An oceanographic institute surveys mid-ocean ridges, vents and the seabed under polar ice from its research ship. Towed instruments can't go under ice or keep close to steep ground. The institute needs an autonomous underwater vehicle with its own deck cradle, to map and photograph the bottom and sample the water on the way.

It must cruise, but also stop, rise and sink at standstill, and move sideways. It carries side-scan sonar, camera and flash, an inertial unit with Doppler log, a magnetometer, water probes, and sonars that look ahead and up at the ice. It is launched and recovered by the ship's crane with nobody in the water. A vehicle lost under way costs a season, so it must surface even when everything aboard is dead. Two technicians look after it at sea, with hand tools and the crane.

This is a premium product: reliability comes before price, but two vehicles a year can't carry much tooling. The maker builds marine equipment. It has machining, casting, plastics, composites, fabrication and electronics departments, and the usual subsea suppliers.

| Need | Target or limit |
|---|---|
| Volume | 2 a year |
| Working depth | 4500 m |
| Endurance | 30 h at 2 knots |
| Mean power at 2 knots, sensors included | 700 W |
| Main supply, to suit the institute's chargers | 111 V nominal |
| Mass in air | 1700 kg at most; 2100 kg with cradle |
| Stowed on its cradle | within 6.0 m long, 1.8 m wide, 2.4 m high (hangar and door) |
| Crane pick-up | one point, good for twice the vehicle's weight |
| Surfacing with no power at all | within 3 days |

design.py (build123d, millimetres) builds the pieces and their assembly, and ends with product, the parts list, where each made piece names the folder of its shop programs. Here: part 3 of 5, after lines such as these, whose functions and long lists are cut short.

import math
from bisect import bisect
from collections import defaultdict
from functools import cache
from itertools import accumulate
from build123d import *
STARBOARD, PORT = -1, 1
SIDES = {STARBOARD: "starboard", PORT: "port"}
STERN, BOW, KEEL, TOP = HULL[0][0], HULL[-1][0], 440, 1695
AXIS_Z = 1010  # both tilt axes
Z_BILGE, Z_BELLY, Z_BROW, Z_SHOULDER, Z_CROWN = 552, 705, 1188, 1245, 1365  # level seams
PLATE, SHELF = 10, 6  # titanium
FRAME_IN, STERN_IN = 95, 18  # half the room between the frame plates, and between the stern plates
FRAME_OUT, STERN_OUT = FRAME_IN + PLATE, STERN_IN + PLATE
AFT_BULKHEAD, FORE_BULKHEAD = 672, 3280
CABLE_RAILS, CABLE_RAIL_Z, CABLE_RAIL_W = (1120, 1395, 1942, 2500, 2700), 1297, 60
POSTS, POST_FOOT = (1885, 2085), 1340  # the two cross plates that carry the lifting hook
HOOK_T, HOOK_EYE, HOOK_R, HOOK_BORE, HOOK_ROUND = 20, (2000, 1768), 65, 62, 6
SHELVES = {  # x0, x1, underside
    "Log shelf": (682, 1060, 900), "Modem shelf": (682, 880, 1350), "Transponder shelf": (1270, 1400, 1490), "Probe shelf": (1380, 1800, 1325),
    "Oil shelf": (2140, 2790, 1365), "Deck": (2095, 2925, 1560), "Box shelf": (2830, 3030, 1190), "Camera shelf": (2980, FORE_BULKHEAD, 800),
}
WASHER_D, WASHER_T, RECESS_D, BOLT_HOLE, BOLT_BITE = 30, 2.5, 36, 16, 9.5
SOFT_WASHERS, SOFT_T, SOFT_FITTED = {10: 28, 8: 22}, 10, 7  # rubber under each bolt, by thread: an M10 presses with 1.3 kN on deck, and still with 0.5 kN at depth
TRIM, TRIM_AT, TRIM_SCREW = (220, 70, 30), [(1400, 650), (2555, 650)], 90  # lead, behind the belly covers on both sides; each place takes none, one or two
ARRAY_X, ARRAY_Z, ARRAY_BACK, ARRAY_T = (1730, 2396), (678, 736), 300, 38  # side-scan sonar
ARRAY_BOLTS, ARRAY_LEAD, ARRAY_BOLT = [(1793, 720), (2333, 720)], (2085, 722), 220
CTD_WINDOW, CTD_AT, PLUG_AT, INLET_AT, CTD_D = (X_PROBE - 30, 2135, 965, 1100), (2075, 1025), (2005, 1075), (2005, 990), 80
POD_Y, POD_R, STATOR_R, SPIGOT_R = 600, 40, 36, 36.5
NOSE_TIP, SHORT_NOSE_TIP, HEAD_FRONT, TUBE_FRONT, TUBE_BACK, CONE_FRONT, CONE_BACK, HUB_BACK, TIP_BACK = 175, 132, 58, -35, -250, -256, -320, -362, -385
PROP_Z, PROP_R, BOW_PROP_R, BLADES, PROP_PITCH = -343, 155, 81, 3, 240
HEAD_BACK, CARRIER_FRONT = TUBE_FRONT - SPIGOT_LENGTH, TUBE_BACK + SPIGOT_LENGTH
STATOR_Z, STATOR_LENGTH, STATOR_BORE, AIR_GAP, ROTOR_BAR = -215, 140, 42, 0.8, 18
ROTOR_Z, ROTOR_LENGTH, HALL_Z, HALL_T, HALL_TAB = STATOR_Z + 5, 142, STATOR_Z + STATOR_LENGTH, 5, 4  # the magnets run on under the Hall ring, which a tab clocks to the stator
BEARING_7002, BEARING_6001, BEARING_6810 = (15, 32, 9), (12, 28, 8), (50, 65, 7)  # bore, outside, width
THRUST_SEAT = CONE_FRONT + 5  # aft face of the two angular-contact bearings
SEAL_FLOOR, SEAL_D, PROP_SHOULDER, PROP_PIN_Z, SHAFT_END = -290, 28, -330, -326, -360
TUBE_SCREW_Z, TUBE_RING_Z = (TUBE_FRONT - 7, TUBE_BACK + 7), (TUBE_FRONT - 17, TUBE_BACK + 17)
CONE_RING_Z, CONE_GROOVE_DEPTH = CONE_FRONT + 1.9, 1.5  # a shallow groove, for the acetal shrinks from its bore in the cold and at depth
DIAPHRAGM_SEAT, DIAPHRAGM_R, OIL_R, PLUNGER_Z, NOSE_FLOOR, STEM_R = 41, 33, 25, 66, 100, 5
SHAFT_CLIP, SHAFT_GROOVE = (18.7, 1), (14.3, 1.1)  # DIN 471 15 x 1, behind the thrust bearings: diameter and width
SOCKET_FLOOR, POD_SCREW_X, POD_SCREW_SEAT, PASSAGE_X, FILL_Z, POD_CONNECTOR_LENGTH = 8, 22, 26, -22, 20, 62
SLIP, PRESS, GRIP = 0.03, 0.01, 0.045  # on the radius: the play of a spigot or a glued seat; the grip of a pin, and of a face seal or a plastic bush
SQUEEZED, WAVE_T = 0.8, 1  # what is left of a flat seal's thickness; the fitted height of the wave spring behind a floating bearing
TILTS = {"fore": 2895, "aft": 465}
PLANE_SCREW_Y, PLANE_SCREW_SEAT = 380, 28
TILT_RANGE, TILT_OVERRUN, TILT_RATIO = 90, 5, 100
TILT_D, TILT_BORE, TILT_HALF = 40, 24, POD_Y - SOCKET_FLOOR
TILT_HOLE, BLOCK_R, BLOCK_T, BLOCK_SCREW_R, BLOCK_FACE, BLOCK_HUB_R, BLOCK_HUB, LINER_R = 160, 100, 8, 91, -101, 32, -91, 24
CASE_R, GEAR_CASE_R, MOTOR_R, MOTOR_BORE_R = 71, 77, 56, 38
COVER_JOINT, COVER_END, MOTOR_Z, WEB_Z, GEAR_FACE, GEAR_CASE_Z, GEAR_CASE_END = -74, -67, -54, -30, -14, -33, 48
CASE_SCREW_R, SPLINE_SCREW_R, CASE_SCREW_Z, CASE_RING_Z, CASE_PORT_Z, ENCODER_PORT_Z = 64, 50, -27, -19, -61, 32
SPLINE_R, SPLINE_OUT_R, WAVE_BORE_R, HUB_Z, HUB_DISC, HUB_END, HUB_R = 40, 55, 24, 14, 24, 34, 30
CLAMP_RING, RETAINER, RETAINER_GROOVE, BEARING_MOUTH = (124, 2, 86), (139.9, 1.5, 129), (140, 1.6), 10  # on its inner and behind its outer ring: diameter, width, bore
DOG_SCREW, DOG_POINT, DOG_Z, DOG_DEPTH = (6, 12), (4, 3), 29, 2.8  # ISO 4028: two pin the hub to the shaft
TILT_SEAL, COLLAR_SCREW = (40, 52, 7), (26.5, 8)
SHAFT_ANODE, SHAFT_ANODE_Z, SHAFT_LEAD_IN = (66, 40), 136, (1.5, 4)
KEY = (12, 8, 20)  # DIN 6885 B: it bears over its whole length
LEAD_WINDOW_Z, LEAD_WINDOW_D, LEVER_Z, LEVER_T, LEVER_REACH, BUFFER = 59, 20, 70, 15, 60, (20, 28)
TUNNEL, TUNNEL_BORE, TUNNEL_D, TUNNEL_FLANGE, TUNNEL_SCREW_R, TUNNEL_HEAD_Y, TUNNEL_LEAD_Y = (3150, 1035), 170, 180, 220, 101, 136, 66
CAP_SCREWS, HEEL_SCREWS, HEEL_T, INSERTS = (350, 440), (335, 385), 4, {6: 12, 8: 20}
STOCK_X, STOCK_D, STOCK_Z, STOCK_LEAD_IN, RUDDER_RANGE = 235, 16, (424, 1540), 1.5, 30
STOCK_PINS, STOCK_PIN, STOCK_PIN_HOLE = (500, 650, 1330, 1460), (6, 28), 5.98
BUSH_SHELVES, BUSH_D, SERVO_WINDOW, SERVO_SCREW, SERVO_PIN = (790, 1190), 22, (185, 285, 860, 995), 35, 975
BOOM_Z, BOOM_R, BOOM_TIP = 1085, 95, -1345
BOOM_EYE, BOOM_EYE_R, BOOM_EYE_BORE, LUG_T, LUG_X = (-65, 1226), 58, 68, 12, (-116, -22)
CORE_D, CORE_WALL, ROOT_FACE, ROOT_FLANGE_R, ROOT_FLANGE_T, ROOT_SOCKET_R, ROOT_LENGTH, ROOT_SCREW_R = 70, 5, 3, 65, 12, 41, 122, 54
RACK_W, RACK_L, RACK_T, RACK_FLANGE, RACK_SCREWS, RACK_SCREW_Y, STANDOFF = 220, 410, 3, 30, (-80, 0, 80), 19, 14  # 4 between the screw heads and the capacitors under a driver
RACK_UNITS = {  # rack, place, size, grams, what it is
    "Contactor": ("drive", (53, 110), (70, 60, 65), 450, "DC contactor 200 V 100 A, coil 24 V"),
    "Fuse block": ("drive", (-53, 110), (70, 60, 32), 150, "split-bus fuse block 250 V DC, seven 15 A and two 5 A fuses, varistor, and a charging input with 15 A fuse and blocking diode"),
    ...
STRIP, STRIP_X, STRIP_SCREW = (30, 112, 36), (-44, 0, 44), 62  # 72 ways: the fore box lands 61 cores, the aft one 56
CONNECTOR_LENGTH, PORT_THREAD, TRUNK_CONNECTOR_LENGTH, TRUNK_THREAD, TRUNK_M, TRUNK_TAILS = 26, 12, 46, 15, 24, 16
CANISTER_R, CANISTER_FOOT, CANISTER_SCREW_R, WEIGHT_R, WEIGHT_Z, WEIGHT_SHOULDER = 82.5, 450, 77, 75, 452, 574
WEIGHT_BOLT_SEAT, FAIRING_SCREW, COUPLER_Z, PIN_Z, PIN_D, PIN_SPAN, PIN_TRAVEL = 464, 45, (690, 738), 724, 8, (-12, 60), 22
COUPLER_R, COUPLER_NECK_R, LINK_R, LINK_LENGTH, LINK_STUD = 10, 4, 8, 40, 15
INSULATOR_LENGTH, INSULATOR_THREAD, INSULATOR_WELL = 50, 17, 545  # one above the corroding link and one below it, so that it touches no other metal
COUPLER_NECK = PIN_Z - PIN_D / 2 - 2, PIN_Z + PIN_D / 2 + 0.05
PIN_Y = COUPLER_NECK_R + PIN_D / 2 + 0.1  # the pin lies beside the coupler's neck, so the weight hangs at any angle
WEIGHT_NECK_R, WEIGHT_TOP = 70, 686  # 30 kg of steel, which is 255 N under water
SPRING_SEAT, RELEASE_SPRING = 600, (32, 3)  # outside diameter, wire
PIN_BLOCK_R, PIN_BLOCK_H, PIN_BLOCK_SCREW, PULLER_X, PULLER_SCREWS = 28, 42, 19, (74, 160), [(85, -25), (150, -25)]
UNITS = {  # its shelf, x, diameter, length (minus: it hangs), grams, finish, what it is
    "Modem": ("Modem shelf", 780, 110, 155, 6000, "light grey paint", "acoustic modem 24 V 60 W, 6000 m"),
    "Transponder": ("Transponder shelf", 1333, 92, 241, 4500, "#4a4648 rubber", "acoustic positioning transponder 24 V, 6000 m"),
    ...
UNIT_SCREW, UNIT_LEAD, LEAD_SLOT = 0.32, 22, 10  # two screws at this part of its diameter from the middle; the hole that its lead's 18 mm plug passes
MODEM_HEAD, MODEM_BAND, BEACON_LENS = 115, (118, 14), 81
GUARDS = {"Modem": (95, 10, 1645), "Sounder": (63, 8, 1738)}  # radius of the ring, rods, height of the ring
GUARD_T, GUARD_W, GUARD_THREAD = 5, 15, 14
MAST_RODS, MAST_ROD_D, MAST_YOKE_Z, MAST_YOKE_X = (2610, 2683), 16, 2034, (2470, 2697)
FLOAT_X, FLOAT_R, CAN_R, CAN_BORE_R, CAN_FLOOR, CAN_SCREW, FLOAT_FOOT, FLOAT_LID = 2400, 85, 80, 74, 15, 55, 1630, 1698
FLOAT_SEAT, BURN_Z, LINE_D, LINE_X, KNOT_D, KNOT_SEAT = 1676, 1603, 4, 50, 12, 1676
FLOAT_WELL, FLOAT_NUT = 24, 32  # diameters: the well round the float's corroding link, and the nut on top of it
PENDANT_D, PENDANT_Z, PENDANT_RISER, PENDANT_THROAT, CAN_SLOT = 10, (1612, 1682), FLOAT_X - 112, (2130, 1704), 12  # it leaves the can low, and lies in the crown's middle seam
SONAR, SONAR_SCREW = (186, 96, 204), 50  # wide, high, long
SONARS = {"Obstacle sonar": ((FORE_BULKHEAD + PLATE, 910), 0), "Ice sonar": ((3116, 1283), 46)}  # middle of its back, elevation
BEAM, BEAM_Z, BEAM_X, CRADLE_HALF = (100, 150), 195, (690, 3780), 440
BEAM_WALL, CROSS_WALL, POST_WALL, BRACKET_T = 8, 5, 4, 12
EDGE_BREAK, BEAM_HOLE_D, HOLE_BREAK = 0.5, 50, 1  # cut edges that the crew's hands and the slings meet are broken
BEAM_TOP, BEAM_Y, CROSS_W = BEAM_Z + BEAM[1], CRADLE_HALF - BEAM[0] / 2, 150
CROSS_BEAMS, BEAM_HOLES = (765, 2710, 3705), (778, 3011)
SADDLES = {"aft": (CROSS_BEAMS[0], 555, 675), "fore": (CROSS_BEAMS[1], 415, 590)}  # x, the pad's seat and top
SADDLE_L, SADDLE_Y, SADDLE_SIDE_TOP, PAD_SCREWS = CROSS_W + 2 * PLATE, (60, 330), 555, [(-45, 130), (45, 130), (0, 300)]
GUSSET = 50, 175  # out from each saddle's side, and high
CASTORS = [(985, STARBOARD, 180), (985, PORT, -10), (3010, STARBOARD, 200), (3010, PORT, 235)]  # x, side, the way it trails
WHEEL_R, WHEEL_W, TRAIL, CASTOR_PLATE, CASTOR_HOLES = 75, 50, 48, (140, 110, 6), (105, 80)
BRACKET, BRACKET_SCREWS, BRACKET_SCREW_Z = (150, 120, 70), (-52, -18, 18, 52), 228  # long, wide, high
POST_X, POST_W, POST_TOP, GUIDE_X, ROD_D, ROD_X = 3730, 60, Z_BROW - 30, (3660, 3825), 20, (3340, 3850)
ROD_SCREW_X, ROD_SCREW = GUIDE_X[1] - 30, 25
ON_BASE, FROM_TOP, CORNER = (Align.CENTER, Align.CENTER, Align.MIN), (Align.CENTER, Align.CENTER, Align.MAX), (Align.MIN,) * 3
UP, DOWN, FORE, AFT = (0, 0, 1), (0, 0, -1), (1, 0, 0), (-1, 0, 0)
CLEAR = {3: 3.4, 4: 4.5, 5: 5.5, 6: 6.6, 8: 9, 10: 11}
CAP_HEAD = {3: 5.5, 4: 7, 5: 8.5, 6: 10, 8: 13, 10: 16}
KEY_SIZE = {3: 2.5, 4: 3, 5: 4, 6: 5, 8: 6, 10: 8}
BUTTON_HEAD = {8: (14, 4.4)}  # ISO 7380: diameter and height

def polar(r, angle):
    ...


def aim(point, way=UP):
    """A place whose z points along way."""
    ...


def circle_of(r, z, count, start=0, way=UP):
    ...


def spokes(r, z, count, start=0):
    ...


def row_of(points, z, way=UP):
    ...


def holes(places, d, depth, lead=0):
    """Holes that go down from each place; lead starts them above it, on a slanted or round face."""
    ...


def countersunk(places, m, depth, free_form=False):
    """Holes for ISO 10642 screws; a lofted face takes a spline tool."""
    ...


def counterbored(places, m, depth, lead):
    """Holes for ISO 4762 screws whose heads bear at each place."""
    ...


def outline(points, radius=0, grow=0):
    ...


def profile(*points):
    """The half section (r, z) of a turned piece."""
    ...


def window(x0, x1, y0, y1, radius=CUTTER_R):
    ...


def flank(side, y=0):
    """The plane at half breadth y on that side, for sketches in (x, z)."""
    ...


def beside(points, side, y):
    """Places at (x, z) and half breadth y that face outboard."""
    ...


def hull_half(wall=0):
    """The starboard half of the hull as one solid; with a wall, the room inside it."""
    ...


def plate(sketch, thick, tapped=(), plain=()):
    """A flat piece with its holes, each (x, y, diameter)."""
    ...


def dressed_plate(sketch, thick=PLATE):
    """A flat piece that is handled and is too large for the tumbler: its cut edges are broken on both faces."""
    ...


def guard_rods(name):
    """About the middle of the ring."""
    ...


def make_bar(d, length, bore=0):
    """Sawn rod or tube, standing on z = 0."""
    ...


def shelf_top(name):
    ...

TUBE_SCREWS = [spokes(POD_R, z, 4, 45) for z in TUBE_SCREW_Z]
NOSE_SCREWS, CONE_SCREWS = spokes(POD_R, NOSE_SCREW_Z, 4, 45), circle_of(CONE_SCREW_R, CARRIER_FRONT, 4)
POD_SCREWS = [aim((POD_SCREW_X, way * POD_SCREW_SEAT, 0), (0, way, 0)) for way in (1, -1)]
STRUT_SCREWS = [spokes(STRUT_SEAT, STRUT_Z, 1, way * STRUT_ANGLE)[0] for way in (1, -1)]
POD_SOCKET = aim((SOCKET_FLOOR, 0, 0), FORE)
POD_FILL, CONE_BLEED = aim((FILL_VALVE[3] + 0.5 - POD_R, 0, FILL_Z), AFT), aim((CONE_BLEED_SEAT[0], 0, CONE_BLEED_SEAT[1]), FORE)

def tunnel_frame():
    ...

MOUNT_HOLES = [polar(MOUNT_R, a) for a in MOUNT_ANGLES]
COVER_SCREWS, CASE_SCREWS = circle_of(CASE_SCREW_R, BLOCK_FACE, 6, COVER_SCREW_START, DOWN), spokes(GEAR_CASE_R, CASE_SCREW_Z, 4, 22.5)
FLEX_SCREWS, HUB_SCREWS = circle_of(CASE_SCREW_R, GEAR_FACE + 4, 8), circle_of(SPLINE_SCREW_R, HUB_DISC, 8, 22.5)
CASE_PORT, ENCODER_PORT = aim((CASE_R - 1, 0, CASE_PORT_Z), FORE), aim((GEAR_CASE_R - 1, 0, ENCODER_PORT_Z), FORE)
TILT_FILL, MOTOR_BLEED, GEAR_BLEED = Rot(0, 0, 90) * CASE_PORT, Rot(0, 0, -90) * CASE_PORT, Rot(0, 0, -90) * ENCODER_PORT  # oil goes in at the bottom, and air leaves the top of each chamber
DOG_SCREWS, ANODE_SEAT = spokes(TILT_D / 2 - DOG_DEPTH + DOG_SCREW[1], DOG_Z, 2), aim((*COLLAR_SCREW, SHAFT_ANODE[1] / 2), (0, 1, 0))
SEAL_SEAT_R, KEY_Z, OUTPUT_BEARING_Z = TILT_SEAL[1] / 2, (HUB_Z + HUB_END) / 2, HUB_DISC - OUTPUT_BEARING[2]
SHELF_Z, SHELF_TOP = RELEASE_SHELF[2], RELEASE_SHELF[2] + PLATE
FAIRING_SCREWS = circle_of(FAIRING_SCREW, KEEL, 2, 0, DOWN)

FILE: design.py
def make_canister():
    with BuildPart() as canister:
        revolve(profile((WEIGHT_R + 1, CANISTER_FOOT, 1), (CANISTER_R, CANISTER_FOOT), (CANISTER_R, SHELF_Z), (WEIGHT_NECK_R + 1, SHELF_Z), (WEIGHT_NECK_R + 1, WEIGHT_SHOULDER, 1),
                        (WEIGHT_R + 1, WEIGHT_SHOULDER)), Axis.Z)
        holes(circle_of(CANISTER_SCREW_R, SHELF_Z, 2, 30), 5, 12)
    return canister.part


def make_drop_weight():
    well = RELEASE_SPRING[0] / 2 + 0.5
    with BuildPart() as weight:
        revolve(profile((9, WEIGHT_Z), (WEIGHT_R, WEIGHT_Z, 1), (WEIGHT_R, WEIGHT_SHOULDER, 1), (WEIGHT_NECK_R, WEIGHT_SHOULDER), (WEIGHT_NECK_R, WEIGHT_TOP, 3), (well, WEIGHT_TOP, 0.5), (well, SPRING_SEAT),
                        (COUPLER_R + 1, SPRING_SEAT), (COUPLER_R + 1, INSULATOR_WELL), (5.5, INSULATOR_WELL), (5.5, WEIGHT_BOLT_SEAT), (9, WEIGHT_BOLT_SEAT)), Axis.Z)
        holes(circle_of(FAIRING_SCREW, WEIGHT_Z, 2, 0, DOWN), 6, 12)
    return weight.part


def make_weight_fairing():
    with BuildPart() as fairing:
        with Locations((0, 0, KEEL)):
            Cylinder(WEIGHT_R, WEIGHT_Z - KEEL, align=ON_BASE)
        Hole(10)
        countersunk(FAIRING_SCREWS, 6, WEIGHT_Z - KEEL)
    return fairing.part


def make_coupler():
    """Hangs by its head on the release pin."""
    r, (low, high) = COUPLER_R, COUPLER_NECK
    with BuildPart() as coupler:
        revolve(profile((0, COUPLER_Z[0]), (r, COUPLER_Z[0], 0.5), (r, low), (COUPLER_NECK_R, low), (COUPLER_NECK_R, high), (r, high), (r, COUPLER_Z[1], 2), (0, COUPLER_Z[1])), Axis.Z)
        holes([aim((0, 0, COUPLER_Z[0]), DOWN)], 10, LINK_STUD)
    return coupler.part


def make_link_insulator():
    """Tapped from both ends, with a web between. Its threads hold 12 kN, and it carries 0.4."""
    with BuildPart() as insulator:
        revolve(profile((0, 0), (COUPLER_R, 0, 1), (COUPLER_R, INSULATOR_LENGTH, 1), (0, INSULATOR_LENGTH)), Axis.Z)
        holes([aim((0, 0, 0), DOWN), aim((0, 0, INSULATOR_LENGTH))], 10, INSULATOR_THREAD)
    return insulator.part


def make_release_spring():
    d, wire = RELEASE_SPRING
    return make_bar(d, SHELF_Z - SPRING_SEAT, d - 2 * wire)


def make_pin_block():
    with BuildPart() as block:
        revolve(profile((COUPLER_R + 0.25, SHELF_TOP, 1), (PIN_BLOCK_R, SHELF_TOP, 0.5), (PIN_BLOCK_R, SHELF_TOP + PIN_BLOCK_H, 1), (COUPLER_R + 0.25, SHELF_TOP + PIN_BLOCK_H)), Axis.Z)
        holes(circle_of(PIN_BLOCK_SCREW, SHELF_TOP + PIN_BLOCK_H, 2, 90), CLEAR[6], PIN_BLOCK_H)
        holes([aim((PIN_BLOCK_R + 1, PIN_Y, PIN_Z), FORE)], PIN_D + 0.1, 2 * PIN_BLOCK_R + 2)
    return block.part


def make_release_pin():
    """z is the distance from the coupler; its far end is threaded M8."""
    with BuildPart() as pin:
        revolve(profile((0, PIN_SPAN[0]), (PIN_D / 2, PIN_SPAN[0], 1), (PIN_D / 2, PIN_SPAN[1], 0.8), (0, PIN_SPAN[1])), Axis.Z)
        with Locations((0, 0, PIN_SPAN[0])):
            Box(1.5, PIN_D, 4, mode=Mode.SUBTRACT)  # for a screwdriver
    return pin.part


def can_slot():
    """Open at the top, so that the pendant lifts out of it: a sketch in (y, z)."""
    return window(-CAN_SLOT / 2, CAN_SLOT / 2, PENDANT_Z[0] - CAN_SLOT, FLOAT_LID, CAN_SLOT / 2 - 1)


def make_float_can():
    foot = shelf_top("Deck")
    with BuildPart() as can:
        revolve(profile((0, foot), (CAN_R, foot, 1), (CAN_R, FLOAT_LID - 12), (CAN_BORE_R, FLOAT_LID - 12, 1), (CAN_BORE_R, foot + CAN_FLOOR), (0, foot + CAN_FLOOR)), Axis.Z)
        holes([aim((0, 0, foot + CAN_FLOOR))], 12, CAN_FLOOR)
        extrude(Plane.YZ * can_slot(), CAN_R, dir=AFT, mode=Mode.SUBTRACT)
        holes(circle_of(CAN_SCREW, foot, 2, 90, DOWN), 6, CAN_FLOOR)
    return can.part


def make_float():
    """Carries the recovery line out when its bolt is burnt through."""
    with BuildPart() as buoy:
        revolve(profile((0, FLOAT_FOOT), (CAN_BORE_R - 1, FLOAT_FOOT, 2), (CAN_BORE_R - 1, FLOAT_LID - 12), (FLOAT_R, FLOAT_LID - 12), (FLOAT_R, FLOAT_LID, 3), (0, FLOAT_LID)), Axis.Z)
        for x, seat, d, recess in ((0, FLOAT_SEAT, FLOAT_WELL, RECESS_D), (LINE_X, KNOT_SEAT, CLEAR[5], KNOT_D + 4)):  # for its link and nut, and for the line and its knot
            holes([aim((x, 0, seat))], d, seat - FLOAT_FOOT)
            holes([aim((x, 0, seat))], recess, 0, FLOAT_LID - seat)
    return buoy.part


def make_float_nut():
    """Insulates the float's link. Its two holes take a pin spanner, and let the sea reach the link."""
    start, top = FLOAT_FOOT + LINK_LENGTH + 2, FLOAT_LID - 4
    with BuildPart() as nut:
        revolve(profile((0, start), (LINK_R, start), (LINK_R, FLOAT_SEAT), (FLOAT_NUT / 2, FLOAT_SEAT), (FLOAT_NUT / 2, top, 1), (0, top)), Axis.Z)
        holes([aim((0, 0, start), DOWN)], 10, LINK_STUD)
        holes(circle_of(11, top, 2), 4, top - FLOAT_SEAT)
    return nut.part


def make_float_spring():
    return make_bar(40, FLOAT_FOOT - shelf_top("Deck") - CAN_FLOOR, 34)


# ---------------------------------------------------------------- cradle: welded steel
def box_section(w, h, wall):
    with BuildSketch(mode=Mode.PRIVATE) as section:
        RectangleRounded(w, h, 2 * wall)
        RectangleRounded(w - 2 * wall, h - 2 * wall, wall, mode=Mode.SUBTRACT)
    return section.sketch


def make_box_tube(w, h, wall, length):
    """Rectangular tube standing on z = 0, its sawn ends broken inside and out."""
    with BuildPart(mode=Mode.PRIVATE) as tube:
        extrude(box_section(w, h, wall), length, dir=UP)
        chamfer(tube.faces().filter_by(Plane.XY).edges(), EDGE_BREAK)
    return tube.part


def make_beam():
    """z runs forward from its aft end, y is up."""
    at = lambda xs, z: [aim((way * BEAM[0] / 2, z - BEAM_Z - BEAM[1] / 2, x - BEAM_X[0]), (way, 0, 0)) for x in xs for way in (1, -1)]
    mouths, r = at(BEAM_HOLES[:1], BEAM_Z + 70) + at(BEAM_HOLES[1:], BEAM_Z + 100), BEAM_HOLE_D / 2
    with BuildPart() as beam:
        add(make_box_tube(*BEAM, BEAM_WALL, BEAM_X[1] - BEAM_X[0]))
        holes(mouths, BEAM_HOLE_D, BEAM_WALL + 1)
        with Locations(*mouths):
            Cone(r, r + HOLE_BREAK, HOLE_BREAK, align=FROM_TOP, mode=Mode.SUBTRACT)
        holes(at([x + u for x in {c[0] for c in CASTORS} for u in BRACKET_SCREWS], BRACKET_SCREW_Z), 8, BEAM_WALL + 1)
    return beam.part

def make_cross_beam():
    return make_box_tube(CROSS_W, BEAM[1], CROSS_WALL, 2 * (CRADLE_HALF - BEAM[0]))


def cheek_outline(name):
    top, slot = SADDLES[name][1] - PLATE, BEAM_TOP + 25
    return window(-SADDLE_Y[1], SADDLE_Y[1], BEAM_Z, top, 0) - window(-SADDLE_Y[0], SADDLE_Y[0], slot, top + 50)


def make_cheek(name):
    return dressed_plate(cheek_outline(name))


def end_plate_outline():
    ovals = [window(y - 22, y + 22, BEAM_Z + 35, BEAM_TOP - 35, 21) for y in (-BEAM_Y, BEAM_Y)]
    slots = [window(y - 25, y + 25, z - 8, z + 8, 7) for y in (-35, 35) for z in (BEAM_Z + 40, BEAM_Z + 100)]
    return cheek_outline("aft") + window(-CRADLE_HALF, CRADLE_HALF, BEAM_Z, BEAM_TOP, 4) - ovals - slots


def make_end_plate():
    return dressed_plate(end_plate_outline())


def make_saddle_side():
    return plate(window(-SADDLE_L / 2, SADDLE_L / 2, BEAM_TOP, SADDLE_SIDE_TOP, 0), PLATE)


def make_saddle_gusset():
    """Its x runs outboard from the saddle's side, its y up from the beam."""
    return plate(outline([(0, 0), (GUSSET[0], 0), (GUSSET[0], 10), (10, GUSSET[1]), (0, GUSSET[1])]), PLATE)


def make_saddle_seat():
    return plate(window(-SADDLE_L / 2, SADDLE_L / 2, *SADDLE_Y, 0), PLATE, [(*p, 10) for p in PAD_SCREWS])


def pad_screws(name, side):
    x, seat, _ = SADDLES[name]
    return [aim((x + u, side * v, seat + 10)) for u, v in PAD_SCREWS]


def make_pad(name, side):
    """Shaped to the belly."""
    x, seat, top = SADDLES[name]
    with BuildPart() as pad:
        with Locations((x - SADDLE_L / 2, -SADDLE_Y[1] + 0.5, seat)):
            Box(SADDLE_L, SADDLE_Y[1] - SADDLE_Y[0] - 0.5, top - seat, align=CORNER)
        add(hull_half(), mode=Mode.SUBTRACT)
        counterbored(pad_screws(name, STARBOARD), 10, 10, 300)
        if side == PORT:
            mirror(about=Plane.XZ, mode=Mode.REPLACE)
    return pad.part


CASTOR_SCREWS = [(u * CASTOR_HOLES[0] / 2, v * CASTOR_HOLES[1] / 2) for u in (1, -1) for v in (1, -1)]
CASTOR_IN = 65  # from the bracket's corner to the castor's pivot


def make_castor_bracket():
    """An angle whose corner is the z axis: x runs inboard under the beam, y up beside it."""
    length, wide, high = BRACKET
    with BuildPart() as bracket:
        extrude(outline([(0, 0), (wide, 0), (wide, BRACKET_T), (BRACKET_T, BRACKET_T), (BRACKET_T, high), (0, high)]), length / 2, both=True)
        holes([aim((CASTOR_IN + v, 0, u), (0, -1, 0)) for u, v in CASTOR_SCREWS], 10, BRACKET_T)
        holes([aim((0, BRACKET_SCREW_Z - BEAM_Z + BRACKET_T, u), AFT) for u in BRACKET_SCREWS], CLEAR[8], BRACKET_T)
    return bracket.part


def make_cradle_eye():
    with BuildPart() as eye:
        with BuildSketch():
            Circle(42)
            Rectangle(84, 42, align=(Align.CENTER, Align.MAX))
            Circle(22, mode=Mode.SUBTRACT)
        extrude(amount=LUG_T)
    return eye.part


def make_bow_post():
    return make_box_tube(POST_W, POST_W, POST_WALL, POST_TOP - BEAM_TOP)


def make_rod_guide():
    """z runs forward, y is up."""
    length = GUIDE_X[1] - GUIDE_X[0]
    with BuildPart() as guide:
        Box(POST_W, POST_W, length, align=ON_BASE)
        holes([aim((0, 0, length))], ROD_D + 0.5, length)
        holes([aim((0, POST_W / 2, ROD_SCREW_X - GUIDE_X[0]), (0, 1, 0))], 10, POST_W / 2 - 4)
    return guide.part


def make_post_cheek():
    x0, x1 = 3571, POST_X + POST_W / 2
    return plate(window(x0, x1, 1085, Z_BROW + 30, 12) - window(x0 + 25, GUIDE_X[0] - 5, 1110, Z_BROW + 5), SHELF)


def make_bow_rod():
    return make_bar(ROD_D, ROD_X[1] - ROD_X[0])


# ---------------------------------------------------------------- bought parts
def key_socket(m, z):
    with BuildSketch(Plane.XY.offset(z), mode=Mode.PRIVATE) as hexagon:
        RegularPolygon(KEY_SIZE[m] / 2, 6, major_radius=False)
    return hexagon.sketch


def make_cap_screw(m, length, washer=0):
    with BuildPart() as screw:
        revolve(profile((0, -length), (m / 2, -length, 0.6), (m / 2, 0), (CAP_HEAD[m] / 2, 0), (CAP_HEAD[m] / 2, m, m / 10), (0, m)), Axis.Z)
        extrude(key_socket(m, m), 0.55 * m, dir=DOWN, mode=Mode.SUBTRACT)
        if washer:
            Cylinder(washer / 2, WASHER_T, align=FROM_TOP)
    return screw.part


def make_button_screw(m, length):
    d, high = BUTTON_HEAD[m]
    rim, crown = (d / 2, 0.15 * high), (0.22 * d, high)
    with BuildPart() as screw:
        with BuildSketch(Plane.XZ):
            with BuildLine():
                Polyline(crown, (0, high), (0, -length), (m / 2 - 0.6, -length), (m / 2, 0.6 - length), (m / 2, 0), (d / 2, 0), rim)
                RadiusArc(crown, rim, 0.6 * d)
            make_face()
        revolve(axis=Axis.Z)
        extrude(key_socket(max(k for k in KEY_SIZE if k < m), high), 0.6 * high, dir=DOWN, mode=Mode.SUBTRACT)
    return screw.part


def make_sunk_screw(m, length):
    with BuildPart() as screw:
        revolve(profile((0, -length), (m / 2, -length, 0.6), (m / 2, -0.62 * m), (1.12 * m, 0), (0, 0)), Axis.Z)
        extrude(key_socket(max(k for k in KEY_SIZE if k < m), 0), 0.4 * m, dir=DOWN, mode=Mode.SUBTRACT)
    return screw.part


def make_stud(m, length):
    """Threaded rod, from z = 0 down."""
    with BuildPart() as stud:
        revolve(profile((0, -length), (m / 2, -length, 0.6), (m / 2, 0, 0.3), (0, 0)), Axis.Z)
    return stud.part


def make_soft_washer(m):
    """As it is squeezed."""
    return make_bar(SOFT_WASHERS[m], SOFT_FITTED + 0.3, m)


def make_insert(m):
    return make_turned((m / 2, 0), (m / 2, -INSERTS[m]), ((m + 1) / 2, -INSERTS[m]), ((m + 1) / 2, 0))


def make_nut():
    with BuildPart() as nut:
        with BuildSketch():
            RegularPolygon(5, 6, major_radius=False)
        extrude(amount=5.2)
        Cylinder(4.6, 7, align=ON_BASE)
        Hole(3)
    return nut.part


def make_o_ring(bore, cord):
    with BuildPart() as ring:
        Torus((bore + cord) / 2, cord / 2)
    return ring.part


def make_bearing_ring(size, outer):
    bore, d, width = size
    land, play = bore / 2 + 0.16 * (d - bore), 0.05 * outer
    groove_r, low, high = land - 0.4 + play, 0.4 * width + play, 0.6 * width - play
    seat = d / 2 if outer else bore / 2
    return make_turned((land + play, 0), (land + play, low), (groove_r, low), (groove_r, high), (land + play, high), (land + play, width), (seat, width), (seat, 0))


def make_turned(*points):
    with BuildPart() as part:
        revolve(profile(*points), Axis.Z)
    return part.part


def make_diaphragm():
    z = DIAPHRAGM_SEAT
    return make_turned((OIL_R - 1.5, z), (DIAPHRAGM_R - 0.1, z), (DIAPHRAGM_R - 0.1, z + 1), (OIL_R - 0.5, z + 1), (OIL_R - 2, PLUNGER_Z), (0, PLUNGER_Z), (0, PLUNGER_Z - 1), (OIL_R - 3, PLUNGER_Z - 1))


def make_seal_head():
    z, back, bore = SEAL_FLOOR + 7, THRUST_SEAT - SHAFT_CLIP[1], BEARING_7002[0] / 2 - GRIP + PRESS
    return make_turned((bore, z), (12.5, z), (12.5, z + 6), (11, z + 6), (11, z + 18), (12.5, z + 18), (12.5, THRUST_SEAT - 6), (10, THRUST_SEAT - 6), (10, back), (bore, back))


def make_fitting(m, depth, flats, *body, bore=0):
    """A hexagon and a turned body (r, z), with a thread below z = 0."""
    with BuildPart() as fitting:
        revolve(profile((0, -depth), (m / 2, -depth, 0.6), (m / 2, 0), (body[0][0], 0), *body, (0, body[-1][1])), Axis.Z)
        with BuildSketch():
            RegularPolygon(flats / 2, 6, major_radius=False)
        extrude(amount=m / 2)
        if bore:
            Hole(bore / 2)
    return fitting.part


def make_connector(length=CONNECTOR_LENGTH):
    """Bulkhead socket with its plug. The pods' is long, so that its locking sleeve stands clear of the head."""
    return make_fitting(12, PORT_THREAD, 17, (7.5, length - 14), (9, length - 14), (9, length - 3), (6, length))


def make_trunk_connector():
    return make_fitting(TRUNK_M, TRUNK_THREAD, 30, (14, 18), (18, 18), (18, TRUNK_CONNECTOR_LENGTH - 6), (11, TRUNK_CONNECTOR_LENGTH))


def make_valve(depth):
    return make_fitting(12, depth, 17, (8, 18, 1))


def make_oil_screw(m, length, head, high):
    """Fill valve or bleed screw, with an O-ring under its head."""
    with BuildPart() as screw:
        revolve(profile((0, -length), (m / 2, -length, 0.6), (m / 2, 0), (head / 2, 0), (head / 2, high, 1), (0, high)), Axis.Z)
        extrude(key_socket(m, high), 0.7 * high, dir=DOWN, mode=Mode.SUBTRACT)
    return screw.part


def make_dog_screw():
    (m, length), point, body = DOG_SCREW, DOG_POINT[0] / 2 - SLIP, DOG_SCREW[1] - DOG_POINT[1]
    return make_turned((0, -length), (point, -length, 0.3), (point, -body), (m / 2, -body, 0.6), (m / 2, 0, 0.3), (0, 0))


def make_hose_fitting():
    return make_fitting(12, PORT_THREAD, 17, (7, 12), (8, 12), (8, CONNECTOR_LENGTH, 1.5), bore=5)


def make_sample_inlet():
    """Reaches out to the skin, in the window of the starboard flank."""
    return make_fitting(12, PLATE, 17, (6, 225, 1), bore=6)


def make_stator():
    with BuildPart() as stator:
        add(make_bar(2 * STATOR_R, STATOR_LENGTH, STATOR_BORE))
        with Locations((STATOR_R, 0, STATOR_LENGTH)):
            Box(2 * HALL_TAB + 0.2, HALL_TAB + 0.1, 2 * HALL_TAB + 0.2, mode=Mode.SUBTRACT)
    return stator.part


def make_hall_ring():
    with BuildPart() as ring:
        add(make_bar(2 * STATOR_R, HALL_T, STATOR_BORE))
        with Locations((STATOR_R - HALL_TAB, 0, 0)):
            Box(HALL_TAB - 0.5, HALL_TAB, HALL_TAB, align=(Align.MIN, Align.CENTER, Align.MAX))
        with Locations((PASSAGE_X, 0, 0)):
            Box(12, 10, 2 * HALL_T, mode=Mode.SUBTRACT)  # for the winding's leads
    return ring.part


def make_wave_spring(bearing):
    return make_bar(bearing[1] - 0.4, WAVE_T, bearing[1] - 5.6)


def make_corroding_link():
    top = LINK_LENGTH
    return make_turned((0, -LINK_STUD), (5, -LINK_STUD, 0.6), (5, 0), (LINK_R, 0), (LINK_R, top), (5, top), (5, top + LINK_STUD, 0.6), (0, top + LINK_STUD))


def make_burn_socket():
    """Stays in the can's floor, with its lead."""
    floor = shelf_top("Deck") + CAN_FLOOR
    with BuildPart() as socket:
        with Locations((0, 0, floor)):
            add(make_fitting(12, CAN_FLOOR, 17, (8, BURN_Z - floor)))
        holes([aim((0, 0, BURN_Z))], 8.05, 14)
    return socket.part


def make_burn_bolt():
    """Is renewed from above. Its collar bears on the float's foot, and has two holes by which the sea passes the link."""
    r, thick = FLOAT_WELL / 2 + 2, 6
    with BuildPart() as bolt:
        revolve(profile((0, BURN_Z - 14), (4, BURN_Z - 14), (4, BURN_Z), (9, BURN_Z, 1), (9, FLOAT_FOOT - thick), (r, FLOAT_FOOT - thick), (r, FLOAT_FOOT), (5, FLOAT_FOOT),
                        (5, FLOAT_FOOT - INSULATOR_THREAD), (0, FLOAT_FOOT - INSULATOR_THREAD)), Axis.Z)
        holes(circle_of(r - 2.5, FLOAT_FOOT, 2), 4, thick)
    return bolt.part


def make_trim_weight():
    return plate(window(-TRIM[0] / 2, TRIM[0] / 2, -TRIM[1] / 2, TRIM[1] / 2, 5), TRIM[2], plain=[(way * TRIM_SCREW, 0, CLEAR[8]) for way in (1, -1)])


def make_flexspline():
    with BuildPart() as flex:
        revolve(profile((SPLINE_R - 0.4, GEAR_FACE + 1), (MOTOR_R, GEAR_FACE + 1), (MOTOR_R, GEAR_FACE), (CASE_R - 0.01, GEAR_FACE), (CASE_R - 0.01, GEAR_FACE + 4), (MOTOR_R, GEAR_FACE + 4),
                        (MOTOR_R, GEAR_FACE + 2), (SPLINE_R + 0.4, GEAR_FACE + 2), (SPLINE_R + 0.4, HUB_Z - 1), (SPLINE_R - 0.4, HUB_Z - 1)), Axis.Z)
        holes(FLEX_SCREWS, CLEAR[5], 4)
    return flex.part


def make_circular_spline():
    with BuildPart() as spline:
        revolve(profile((SPLINE_R + 0.45, -1), (SPLINE_OUT_R, -1), (SPLINE_OUT_R, HUB_Z), (SPLINE_R + 0.45, HUB_Z)), Axis.Z)
        holes(circle_of(SPLINE_SCREW_R, HUB_Z, 8, 22.5), 5, HUB_Z + 1)
    return spline.part


def make_key():
    with BuildPart() as key:
        Box(KEY[0], KEY[2], KEY[1], align=ON_BASE)
    return key.part


def make_circlip(d, thick, bore):
    with BuildPart() as clip:
        add(make_bar(d, thick, bore))
        Box(d, 2, 3 * thick, align=(Align.MIN, Align.CENTER, Align.CENTER), mode=Mode.SUBTRACT)
    return clip.part


def make_grommet(d):
    """A push-in grommet: its tapered nose goes through the sheet, and its lip springs out behind it."""
    r, top = d / 2, RACK_T + 2
    return make_turned((r - 3, -2), (r - 1, -2), (r + 1, -0.5), (r + 1, 0), (r, 0), (r, RACK_T), (r + 2, RACK_T), (r + 2, top, 1), (r - 3, top, 1))


def make_buffer():
    with BuildPart() as buffer:
        Cylinder(BUFFER[0] / 2, BUFFER[1], align=ON_BASE)
        holes([aim((0, 0, 0), DOWN)], 8, 15)
    return buffer.part


def make_shaft_anode():
    with BuildPart() as collar:
        add(make_bar(*SHAFT_ANODE, TILT_D))
        with Locations((COLLAR_SCREW[0], 0, 0)):
            Box(SHAFT_ANODE[0] / 2, 2, 2 * SHAFT_ANODE[1], mode=Mode.SUBTRACT)
        counterbored([ANODE_SEAT], 6, COLLAR_SCREW[1], 20)
        holes([ANODE_SEAT], 6, 22)
    return collar.part


def make_servo_case():
    with BuildPart() as case:
        extrude(window(-43, 43, -43, 43, 6), 8, dir=UP)
        Cylinder(38, 92, align=ON_BASE)
        Hole(14.05)
        holes(circle_of(SERVO_SCREW * math.sqrt(2), 8, 4, 45), CLEAR[6], 8)
    return case.part


def make_servo_output():
    pin = SERVO_PIN - SERVO_WINDOW[2] - PLATE
    with BuildPart() as output:
        revolve(profile((STOCK_D / 2 + SLIP, 2), (14, 2), (14, 92.1), (16, 92.1), (16, pin + 9), (STOCK_D / 2 + SLIP, pin + 9, 1)), Axis.Z)
        holes(beside([(0, pin)], STARBOARD, 20), STOCK_PIN[0], 40)
    return output.part


def make_puller_case():
    """The release's linear actuator, about the line of its pin."""
    x0, x1 = PULLER_X
    with BuildPart() as case:
        with Locations(aim((x0, 0, PIN_Z), FORE)):
            Cylinder(18, x1 - x0, align=ON_BASE)
        extrude(Plane.XY.offset(SHELF_TOP) * window(x0, x1, -32, 12, 4), 8, dir=UP)
        holes([aim((x0, 0, PIN_Z), AFT)], 14.1, 40 + PIN_TRAVEL)
        holes(row_of(PULLER_SCREWS, SHELF_TOP + 8), CLEAR[5], 8)
    return case.part


def make_puller_rod():
    start = PIN_SPAN[1] - 10
    return make_turned((4, start), (7, start), (7, PULLER_X[0] + 40), (0, PULLER_X[0] + 40), (0, start + 11), (4, start + 11))


def make_unit(d, length):
    """A sensor or compensator in its can, with two tapped holes in its foot."""
    neck, band = d / 2 - 1.5, min(12, length / 4)
    with BuildPart() as unit:
        revolve(profile((0, 0), (d / 2, 0, 1), (d / 2, band), (neck, band), (neck, 0.7 * length), (d / 2, 0.7 * length), (d / 2, length, 3), (0, length)), Axis.Z)
        holes(circle_of(UNIT_SCREW * d, 0, 2, 90, DOWN), 6, 14)
    return unit.part


def make_modem():
    """With the clamp band under its head."""
    d, length = UNITS["Modem"][2:4]
    with BuildPart() as modem:
        add(make_unit(d, length))
        with Locations((0, 0, length)):
            Cylinder(MODEM_BAND[0] / 2, MODEM_BAND[1], align=FROM_TOP)
    return modem.part


def make_head(d, length):
    return make_turned((0, 0), (d / 2, 0), (d / 2, length, 5), (0, length))


def make_sonar():
    wide, high, length = SONAR
    with BuildPart() as sonar:
        with BuildSketch(Plane.XZ):
            with BuildLine():
                Polyline((wide / 2, length - 40), (wide / 2, 0), (-wide / 2, 0), (-wide / 2, length - 40))
                ThreePointArc((-wide / 2, length - 40), (0, length), (wide / 2, length - 40))
            make_face()
        extrude(amount=high / 2, both=True)
        holes(circle_of(SONAR_SCREW, 0, 2, 0, DOWN), 6, 14)
    return sonar.part


def make_array():
    """Its x is the vehicle's x, measured from its middle, and its y the vehicle's z; its two screws are above its middle."""
    (x0, x1), (z0, z1) = ARRAY_X, ARRAY_Z
    with BuildPart() as array:
        extrude(window((x0 - x1) / 2, (x1 - x0) / 2, z0, z1, 8), ARRAY_T, dir=UP)
        chamfer(array.edges().group_by(Axis.Z)[-1], 3)
        counterbored([aim((x - (x0 + x1) / 2, z, FRAME_OUT + ARRAY_BOLT - BOLT_BITE - ARRAY_BACK)) for x, z in ARRAY_BOLTS], 10, ARRAY_T, ARRAY_T)
    return array.part


def make_ctd():
    with BuildPart() as probe:
        add(make_unit(CTD_D, 170))
        with Locations((0, 0, 170)):
            Box(70, 60, 30, align=ON_BASE)
        with Locations(aim((0, 0, 212), (0, 1, 0))):
            Cylinder(17, 96)
    return probe.part


def make_deck_plug():
    return make_fitting(TRUNK_M, PLATE, 30, (13, 190), (17, 195), (17, 232, 3))


def make_rack_unit(name):
    size = RACK_UNITS[name][2]
    with BuildPart() as unit:
        Box(*size, align=ON_BASE)
        chamfer(unit.edges().group_by(Axis.Z)[-1], 2)
        holes(circle_of(size[0] / 2 - 15, 0, 2, 0, DOWN), 4, 9)
    return unit.part


def make_brick(length, wide, high):
    with BuildPart() as brick:
        Box(length, wide, high, align=ON_BASE)
        fillet(brick.edges().filter_by(Axis.Z), min(length, wide, 24) / 4)
    return brick.part


def make_terminal_strip():
    with BuildPart() as strip:
        Box(STRIP[0], 2 * STRIP_SCREW + 12, 4, align=ON_BASE)
        Box(*STRIP, align=ON_BASE)
        holes(row_of([(0, -STRIP_SCREW), (0, STRIP_SCREW)], 4), CLEAR[4], 4)
    return strip.part


CASTOR_TOP = BEAM_Z - BRACKET_T


def make_castor_plate():
    with BuildPart() as top:
        extrude(Plane.XY.offset(CASTOR_TOP) * window(-CASTOR_PLATE[0] / 2, CASTOR_PLATE[0] / 2, -CASTOR_PLATE[1] / 2, CASTOR_PLATE[1] / 2), CASTOR_PLATE[2], dir=DOWN)
        with Locations((0, 0, CASTOR_TOP)):
            Cylinder(42, 16, align=FROM_TOP)
        holes(row_of(CASTOR_SCREWS, CASTOR_TOP), CLEAR[10], CASTOR_PLATE[2])
        holes([aim((0, 0, CASTOR_TOP))], 20.1, 16)
    return top.part


def make_castor_fork():
    """With its kingpin, axle and brake pedal; it trails along x."""
    crown, inside = CASTOR_TOP - 16.05, WHEEL_W / 2 + 2
    with BuildPart() as fork:
        with Locations((0, 0, crown)):
            Cylinder(44, 10, align=FROM_TOP)
            Cylinder(10, 15, align=ON_BASE)
        for side in SIDES:
            extrude(flank(side, inside) * outline([(-32, crown - 2), (34, crown - 2), (TRAIL + 32, WHEEL_R - 26), (TRAIL - 22, WHEEL_R - 26)], 10), 6, dir=(0, side, 0))
            extrude(flank(side, inside) * outline([(-12, crown - 28), (-5, crown - 50), (-70, WHEEL_R + 22), (-125, WHEEL_R + 2), (-128, WHEEL_R + 12), (-75, WHEEL_R + 40)]), 6, dir=(0, side, 0))
        with Locations((-112, 0, WHEEL_R + 12)):
            Box(30, 2 * inside + 4, 5)
        with Locations(aim((TRAIL, 0, WHEEL_R), (0, 1, 0))):
            Cylinder(10, 2 * inside + 26)
    return fork.part


def make_castor_wheel():
    half = [(10.05, WHEEL_W / 2 + 1.9), (22, WHEEL_W / 2 + 1.9), (26, 12), (52, 12), (58, WHEEL_W / 2), (WHEEL_R, WHEEL_W / 2, 5)]
    return make_turned(*half, *[(r, -z, *edge) for r, z, *edge in half[::-1]])


# ---------------------------------------------------------------- where each copy goes, and in which order
# Every screw in metal gets thread locker; only those that spin, or are set without being drawn tight, are listed as glued
PLACES, BODIES, JOINS = defaultdict(list), defaultdict(list, hull=[]), []
JOINTS, COUPLES, DRIVES = [], [], []
TO_STARBOARD, TO_PORT, BY_WINDOW, HERE = (0, -1, 0), (0, 1, 0), (0, -300, 0), Location()


class Bench:
    """Records the copies of one subassembly, given in its own frame, and the steps that put them in."""

    def __init__(self, name, frame=HERE, body="hull"):
        self.name, self.frame, self.body, self.steps = name, frame, body, []

    def at(self, *point):
        return [round(v, 3) for v in (self.frame * Pos(*point)).position]

    def way(self, way, place=HERE):
        return [round(v, 5) for v in (self.frame * place * Pos(*way)).position - (self.frame * place).position]

    def copy(self, piece, place=HERE, body=None, **joins):
        PLACES[piece].append(self.frame * place)
        name = f"{piece}-{len(PLACES[piece])}"
        BODIES[body or self.body].append(name)
        JOINS.extend([name, other, how] for how, others in joins.items() for other in ([others] if isinstance(others, str) else others))
        return name

    def step(self, names, come=UP, travel=450, **more):
        self.steps.append({"put": names, "from": self.way(come), "travel": travel, **more})
        return names

    def put(self, piece, place=HERE, come=UP, travel=450, body=None, **joins):
        return self.step([self.copy(piece, place, body, **joins)], come, travel)[0]

    def screws(self, piece, places, travel=None, body=None, before=(), **joins):
        """Each comes in along its own axis, after the moves in before; those of one direction share a step."""
        ways = defaultdict(list)
        for place in places:
            ways[tuple(self.way(UP, place))].append(self.copy(piece, place, body, **joins))
        length = travel or int(piece.rpartition("x")[2]) + 5
        for way, names in ways.items():
            self.steps.append({"put": names, **({"path": [[length * v for v in way], *map(list, before)]} if before else {"from": list(way), "travel": length})})
        return [name for names in ways.values() for name in names]

    def bearing(self, kind, z, shaft, body, come):
        """Pressed on by its inner ring; the outer ring slides into its seat."""
        self.step([self.copy(f"{kind} inner", Pos(0, 0, z), body, press=shaft), self.copy(f"{kind} outer", Pos(0, 0, z))], come, 650)

    def fit(self, other, come=UP, travel=700):
        self.steps.append({"group": other.name, "steps": other.steps})
        self.step(["@" + other.name], come, travel)


def hinge(name, on, moves, at, axis, **more):
    JOINTS.append({"name": name, "type": "hinge", "on": on, "moves": moves, "at": list(at), "axis": list(axis), **more})


def across(x):
    """A cross plate, from x forward."""
    return Plane.YZ.offset(x).location


def along(y):
    """A plate in the side view, from y to starboard."""
    return Plane.XZ.offset(-y).location


def thruster(name, frame, body, nose, propeller, motor, rated, rpm):
    bench, rotor = Bench(f"{name} thruster", frame, body), f"{name} rotor"
    front = Bench(f"{name} head", frame, body)
    front.put("Bow head" if name == "bow" else "Pod head")
    front.put("Tube O-ring", Pos(0, 0, TUBE_RING_Z[0]), DOWN, 30)
    front.screws("Connector" if name == "bow" else "Pod connector", [POD_SOCKET], 50)
    front.screws("Fill valve", [POD_FILL], 20)
    front.put("Wave spring 28", Pos(0, 0, HEAD_BACK + BEARING_6001[2]), DOWN, 20)
    front.put("Plunger", travel=40, glue=front.put("Diaphragm", travel=40))
    front.put("Compensator spring", Pos(0, 0, PLUNGER_Z + 4), travel=80)
    front.put(nose, travel=110)
    front.screws("Sunk screw M4x12", NOSE_SCREWS)

    back = Bench(f"{name} shaft", frame, body)
    shaft = back.put("Motor shaft", body=rotor)
    magnets = back.put(f"{motor} rotor", Pos(0, 0, ROTOR_Z), body=rotor, glue=shaft)
    back.bearing("Bearing 6001", HEAD_BACK, shaft, rotor, UP)
    back.put("Bearing carrier", come=DOWN)
    back.put("Tube O-ring", Pos(0, 0, TUBE_RING_Z[1]), travel=220)
    for k in (1, 0):
        back.bearing("Bearing 7002", THRUST_SEAT + k * BEARING_7002[2], shaft, rotor, DOWN)
    back.put("Shaft clip", Pos(0, 0, THRUST_SEAT - SHAFT_CLIP[1]), DOWN, 120, rotor, snap=shaft)  # it takes the thrust ahead
    back.put("Seal head", come=DOWN, body=rotor, press=shaft)
    tail = Bench(f"{name} cone", frame, body)
    cone = tail.put("Output cone")
    tail.put("Cone O-ring", Pos(0, 0, CONE_RING_Z), travel=20)
    tail.screws("Bleed screw", [CONE_BLEED], 20)
    tail.put("Seal seat", Pos(0, 0, SEAL_FLOOR), travel=60, press=cone)
    tail.put("Thrust washer", Pos(0, 0, CONE_BACK - 1), DOWN, 20, press=cone)  # the propeller's hub, close behind it, keeps it in its recess
    back.fit(tail, DOWN, 150)
    back.screws("Cap screw M5x35", CONE_SCREWS, 200)

    tube = bench.put("Motor tube")
    stator = bench.put(f"{motor} stator", Pos(0, 0, STATOR_Z), DOWN, 200, glue=tube)
    bench.put("Hall ring", Pos(0, 0, HALL_Z), travel=60, glue=tube)
    bench.fit(back, DOWN, 250)
    bench.fit(front, UP, 60)
    bench.screws("Sunk screw M4x12", TUBE_SCREWS[0] + TUBE_SCREWS[1])
    bench.put("Drive pin", aim((-14, 0, PROP_PIN_Z), FORE), FORE, 40, rotor, press=shaft)
    bench.put(propeller, come=DOWN, travel=60, body=rotor)
    bench.put("Tip cone", come=DOWN, travel=20, body=rotor)
    bench.screws("Cap screw M6x25", [aim((0, 0, TIP_BACK + 9), DOWN)], body=rotor, glue=shaft)  # with thread locker; the drive pin carries the torque
    hinge(f"{name} propeller", body, rotor, bench.at(0, 0, PROP_Z), bench.way(UP))
    DRIVES.append({"joint": f"{name} propeller", "by": [stator, magnets], "rated": rated, "peak": 2 * rated, "speed": 6 * rpm})
    return bench


def tilt_frame(end):
    return Location(Plane(origin=(TILTS[end], 0, AXIS_Z), x_dir=FORE, z_dir=TO_PORT))


def tilt_drive(vehicle, end):
    """The actuator is built on the shaft, and goes in from starboard with its bearing block."""
    frame, wing, rotor = tilt_frame(end), f"{end} wing", f"{end} tilt rotor"
    bench, motor, spindle, lid, cup = (Bench(f"{end} {part}", frame) for part in ("tilt drive", "tilt motor", "tilt spindle", "motor cover", "gear housing"))
    hollow = spindle.put("Rotor shaft", body=rotor)
    magnets = spindle.put("Tilt rotor", Pos(0, 0, MOTOR_Z), DOWN, 60, rotor, glue=hollow)
    spindle.bearing("Bearing 6810", WEB_Z, hollow, rotor, UP)
    spindle.bearing("Bearing 6810", COVER_END - BEARING_6810[2], hollow, rotor, DOWN)
    housing = motor.put("Motor housing")
    motor.screws("Fill valve", [TILT_FILL], 12)
    motor.screws("Bleed screw", [MOTOR_BLEED], 12)
    motor.put("Case O-ring", Pos(0, 0, CASE_RING_Z), travel=20)
    motor.put("Wave spring 65", Pos(0, 0, WEB_Z + BEARING_6810[2]), DOWN, 60)
    stator = motor.put("Tilt stator", Pos(0, 0, MOTOR_Z), DOWN, 60, glue=housing)
    motor.fit(spindle, DOWN, 100)
    cover = lid.put("Motor cover")
    lid.put("Cover O-ring", Pos(0, 0, COVER_JOINT + 3), travel=20)
    lid.put("Shaft seal", Pos(0, 0, BLOCK_HUB + 4), DOWN, 40, press=cover)
    motor.fit(lid, DOWN, 30)
    motor.screws("Sunk screw M5x40", COVER_SCREWS)
    motor.put("Flexspline", travel=40)
    motor.screws("Cap screw M5x12", FLEX_SCREWS)
    wave = motor.put("Wave generator", travel=30, body=rotor, glue=hollow)

    shaft = bench.put("Tilt shaft", body=wing)
    bench.put("Key", aim((0, 5 - TILT_D / 2, KEY_Z), (0, -1, 0)) * Rot(0, 0, 90), (0, -1, 0), 20, wing, glue=shaft)
    hub = bench.put("Output hub", travel=650, body=wing, glue=shaft)
    bench.screws("Dog screw", DOG_SCREWS, 50, wing)
    bench.bearing("Output bearing", OUTPUT_BEARING_Z, hub, wing, UP)
    spline = bench.put("Circular spline", come=DOWN, travel=650, body=wing)
    bench.put("Clamp ring", Pos(0, 0, HUB_DISC), travel=650, body=wing)
    bench.screws("Cap screw M5x25", [Pos(0, 0, CLAMP_RING[1]) * p for p in HUB_SCREWS], body=wing)
    bench.put("Encoder ring", Pos(0, 0, HUB_END - 4), travel=650, body=wing, glue=hub)
    case = cup.put("Gear housing")
    cup.screws("Bleed screw", [GEAR_BLEED], 12)
    cup.put("Encoder reader", Pos(0, 0, GEAR_CASE_END - 13), DOWN, 100, glue=case)
    cup.put("Shaft seal", Pos(0, 0, GEAR_CASE_END - TILT_SEAL[2]), travel=20, press=case)
    bench.fit(cup, UP, 650)
    bench.put("Retaining ring", Pos(0, 0, OUTPUT_BEARING_Z - RETAINER[1]), DOWN, 650, snap=case)
    bench.fit(motor, DOWN, 650)
    bench.screws("Sunk screw M5x16", CASE_SCREWS)
    bench.put("Stop lever", Pos(0, 0, LEVER_Z), travel=600, body=wing)
    bench.screws("Button screw M8x20", spokes(32, LEVER_Z + LEVER_T / 2, 2), body=wing)  # low heads, which pass inside the buffers
    near, far = Bench(f"{end} starboard bearing", frame), Bench(f"{end} port bearing", frame * Rot(0, 180, 0))
    for side in (near, far):
        side.put("Liner", travel=40, press=side.put("Bearing block"))
    far.step([far.copy("Buffer", Pos(x, y, BLOCK_FACE)) for x, y in MOUNT_HOLES if y < 0], travel=20)
    far.screws("Cap screw M8x25", row_of([p for p in MOUNT_HOLES if p[1] < 0], -FRAME_OUT - BLOCK_T, DOWN))
    bench.fit(near, DOWN, 550)
    bench.screws("Cap screw M8x25", row_of(MOUNT_HOLES, -FRAME_OUT - BLOCK_T, DOWN))

    ship = Bench(end, frame)
    ship.steps = vehicle.steps
    flange = circle_of(BLOCK_SCREW_R, -FRAME_OUT - BLOCK_T, 6, 0, DOWN)
    ship.fit(bench, DOWN, 750)
    ship.fit(far, UP, 550)
    ship.screws("Cap screw M8x16", flange + [Rot(0, 180, 0) * p for p in flange])
    for turn, way in ((HERE, UP), (Rot(0, 180, 0), DOWN)):  # the anodes guard the pods through the shaft
        place = turn * Pos(0, 0, SHAFT_ANODE_Z)
        ship.put("Shaft anode", place, way, 520, wing, clamp=shaft)
        ship.screws("Cap screw M6x20", [place * ANODE_SEAT], 40, wing)
    # These two would not pass the frame: the wires are drawn out through their ports and plugged on afterwards
    for piece, port in (("Hose fitting", CASE_PORT), ("Connector", ENCODER_PORT)):
        ship.screws(piece, [port], 170 if end == "fore" else 14, before=[(0, 30, 0), (0, 0, 450)] * (end == "aft" and piece == "Connector"))
    hinge(f"{end} tilt", "hull", wing, ship.at(0, 0, 0), TO_PORT, range=[-TILT_RANGE, TILT_RANGE])
    hinge(rotor, "hull", rotor, ship.at(0, 0, 0), TO_PORT)
    COUPLES.append({"follows": rotor, "drive": f"{end} tilt", "ratio": TILT_RATIO + 1, "between": [wave, spline], "unit": True})
    DRIVES.append({"joint": f"{end} tilt", "by": [stator, magnets], "rated": 80, "peak": 160, "speed": 25})


def pod_frame(end, side):
    return Location(Plane(origin=(TILTS[end], side * POD_Y, AXIS_Z), x_dir=(0, -side, 0), z_dir=FORE))


def wings(vehicle, end):
    wing = f"{end} wing"
    for side, word in SIDES.items():
        vehicle.put(f"{end.capitalize()} plane {word}", Pos(TILTS[end], 0, AXIS_Z), (0, side, 0), 400, wing)
        vehicle.screws("Cap screw M8x16", [aim((TILTS[end], side * PLANE_SCREW_Y, AXIS_Z + way * PLANE_SCREW_SEAT), (0, 0, way)) for way in (1, -1)], 40, wing)
        pod = thruster(f"{end} {word}", pod_frame(end, side), wing, "Pod nose", f"Propeller {word}", "Thruster", 5, 1000)
        vehicle.fit(pod, (0, side, 0), 200)
        vehicle.screws("Cap screw M6x12", [pod.frame * p for p in POD_SCREWS], 30, wing)


def bow_frame():
    return Location(Plane(origin=(TUNNEL[0], TUNNEL_HEAD_Y, TUNNEL[1]), x_dir=UP, z_dir=TO_PORT))

def bow_tunnel(vehicle):
    bench = Bench("bow tunnel", tunnel_frame())
    bench.put("Tunnel")
    bench.fit(thruster("bow", bow_frame(), "hull", "Short nose", "Bow propeller", "Tunnel", 3.2, 1500), DOWN, 600)
    bench.screws("Cap screw M8x25", [bench.frame.inverse() * bow_frame() * place for place in STRUT_SCREWS], 70)
    vehicle.fit(bench, TO_STARBOARD, 450)
    vehicle.screws("Cap screw M6x16", [bench.frame * p for p in circle_of(TUNNEL_SCREW_R, -FRAME_OUT - 8, 3, -30, DOWN)])


def sonar_frame(name):
    (x, z), angle = SONARS[name]
    return Location(Plane(origin=(x, 0, z), x_dir=TO_PORT, z_dir=(polar(1, angle)[0], 0, polar(1, angle)[1])))


def frame_weldment():
    """TIG-welded under argon, on the port plate."""
    bench = Bench("frame")
    port = bench.put("Frame plate", along(FRAME_OUT))
    weld = lambda piece, place, to=port, come=TO_STARBOARD: bench.put(piece, place, come, 250, weld=to)
    posts = [weld("Hook post", across(x)) for x in POSTS]
    weld("Lifting hook", along(HOOK_T / 2), posts, UP)
    aft, fore = weld("Aft bulkhead", across(AFT_BULKHEAD)), weld("Fore bulkhead", across(FORE_BULKHEAD))
    shelves = {name: weld(name, Pos(0, 0, row[2])) for name, row in SHELVES.items()}
    others = [weld("Release shelf", Pos(0, 0, SHELF_Z)), weld("Sonar shelf", sonar_frame("Ice sonar") * Pos(0, 0, -SHELF))]
    others += [weld("Cable rail", Pos(x, 0, CABLE_RAIL_Z)) for x in CABLE_RAILS]
    starboard = weld("Frame plate", along(-FRAME_IN), [*posts, aft, fore, *shelves.values(), *others])
    stern = weld("Stern plate port", along(STERN_OUT), aft, AFT)
    steps = [weld("Bush shelf", Pos(STOCK_X, 0, z), stern) for z in BUSH_SHELVES] + [weld("Servo shelf", Pos(STOCK_X, 0, SERVO_WINDOW[2]), stern)]
    other = bench.step([bench.copy("Stern plate starboard", along(-STERN_IN), weld=[aft, *steps])], TO_STARBOARD, 60)[0]
    bench.steps[-1] = {"put": [other], "path": [[0, -35, 0], [-700, 0, 0]]}
    weld("Boom plate", aim((ROOT_FACE, 0, BOOM_Z), FORE), [stern, other], AFT)
    weld("Tow socket", aim((FORE_BULKHEAD + PLATE, 0, Z_BROW), FORE), fore, FORE)
    for name, (x, _, _) in SADDLES.items():
        weld(f"{name.capitalize()} rib", across(x - PLATE / 2), port, TO_PORT)
        weld(f"{name.capitalize()} rib", Pos(x, 0, 0) * Rot(0, 0, 180) * across(-PLATE / 2), starboard)
    for name, (_, _, z) in GUARDS.items():
        shelf, x = UNITS[name][:2]
        for u, v in guard_rods(name):
            weld(f"{name} guard rod", Pos(x + u, v, shelf_top(shelf)), shelves[shelf], UP)
    for x in MAST_RODS:
        weld("Mast rod", Pos(x, 0, shelf_top("Deck")), shelves["Deck"], UP)
    for name, (_, _, z) in GUARDS.items():
        place = Pos(UNITS[name][1], 0, z)
        bench.put(f"{name} guard ring", place, travel=50)
        bench.screws("Cap screw M5x16", [place * p for p in row_of(guard_rods(name), GUARD_T)])
    bench.put("Mast yoke", Pos(0, 0, MAST_YOKE_Z), travel=50)
    bench.screws("Cap screw M5x16", row_of([(x, 0) for x in MAST_RODS], MAST_YOKE_Z + GUARD_T))
    return bench, steps[:2]


def unit_frame(name):
    shelf, x, _, length, *_ = UNITS[name]
    return Pos(x, 0, shelf_top(shelf)) if length > 0 else Pos(x, 0, SHELVES[shelf][2]) * Rot(0, 180, 0)


def unit_piece(name):
    return "Battery compensator" if name.endswith("battery compensator") else "Compensator" if name.endswith("compensator") else name
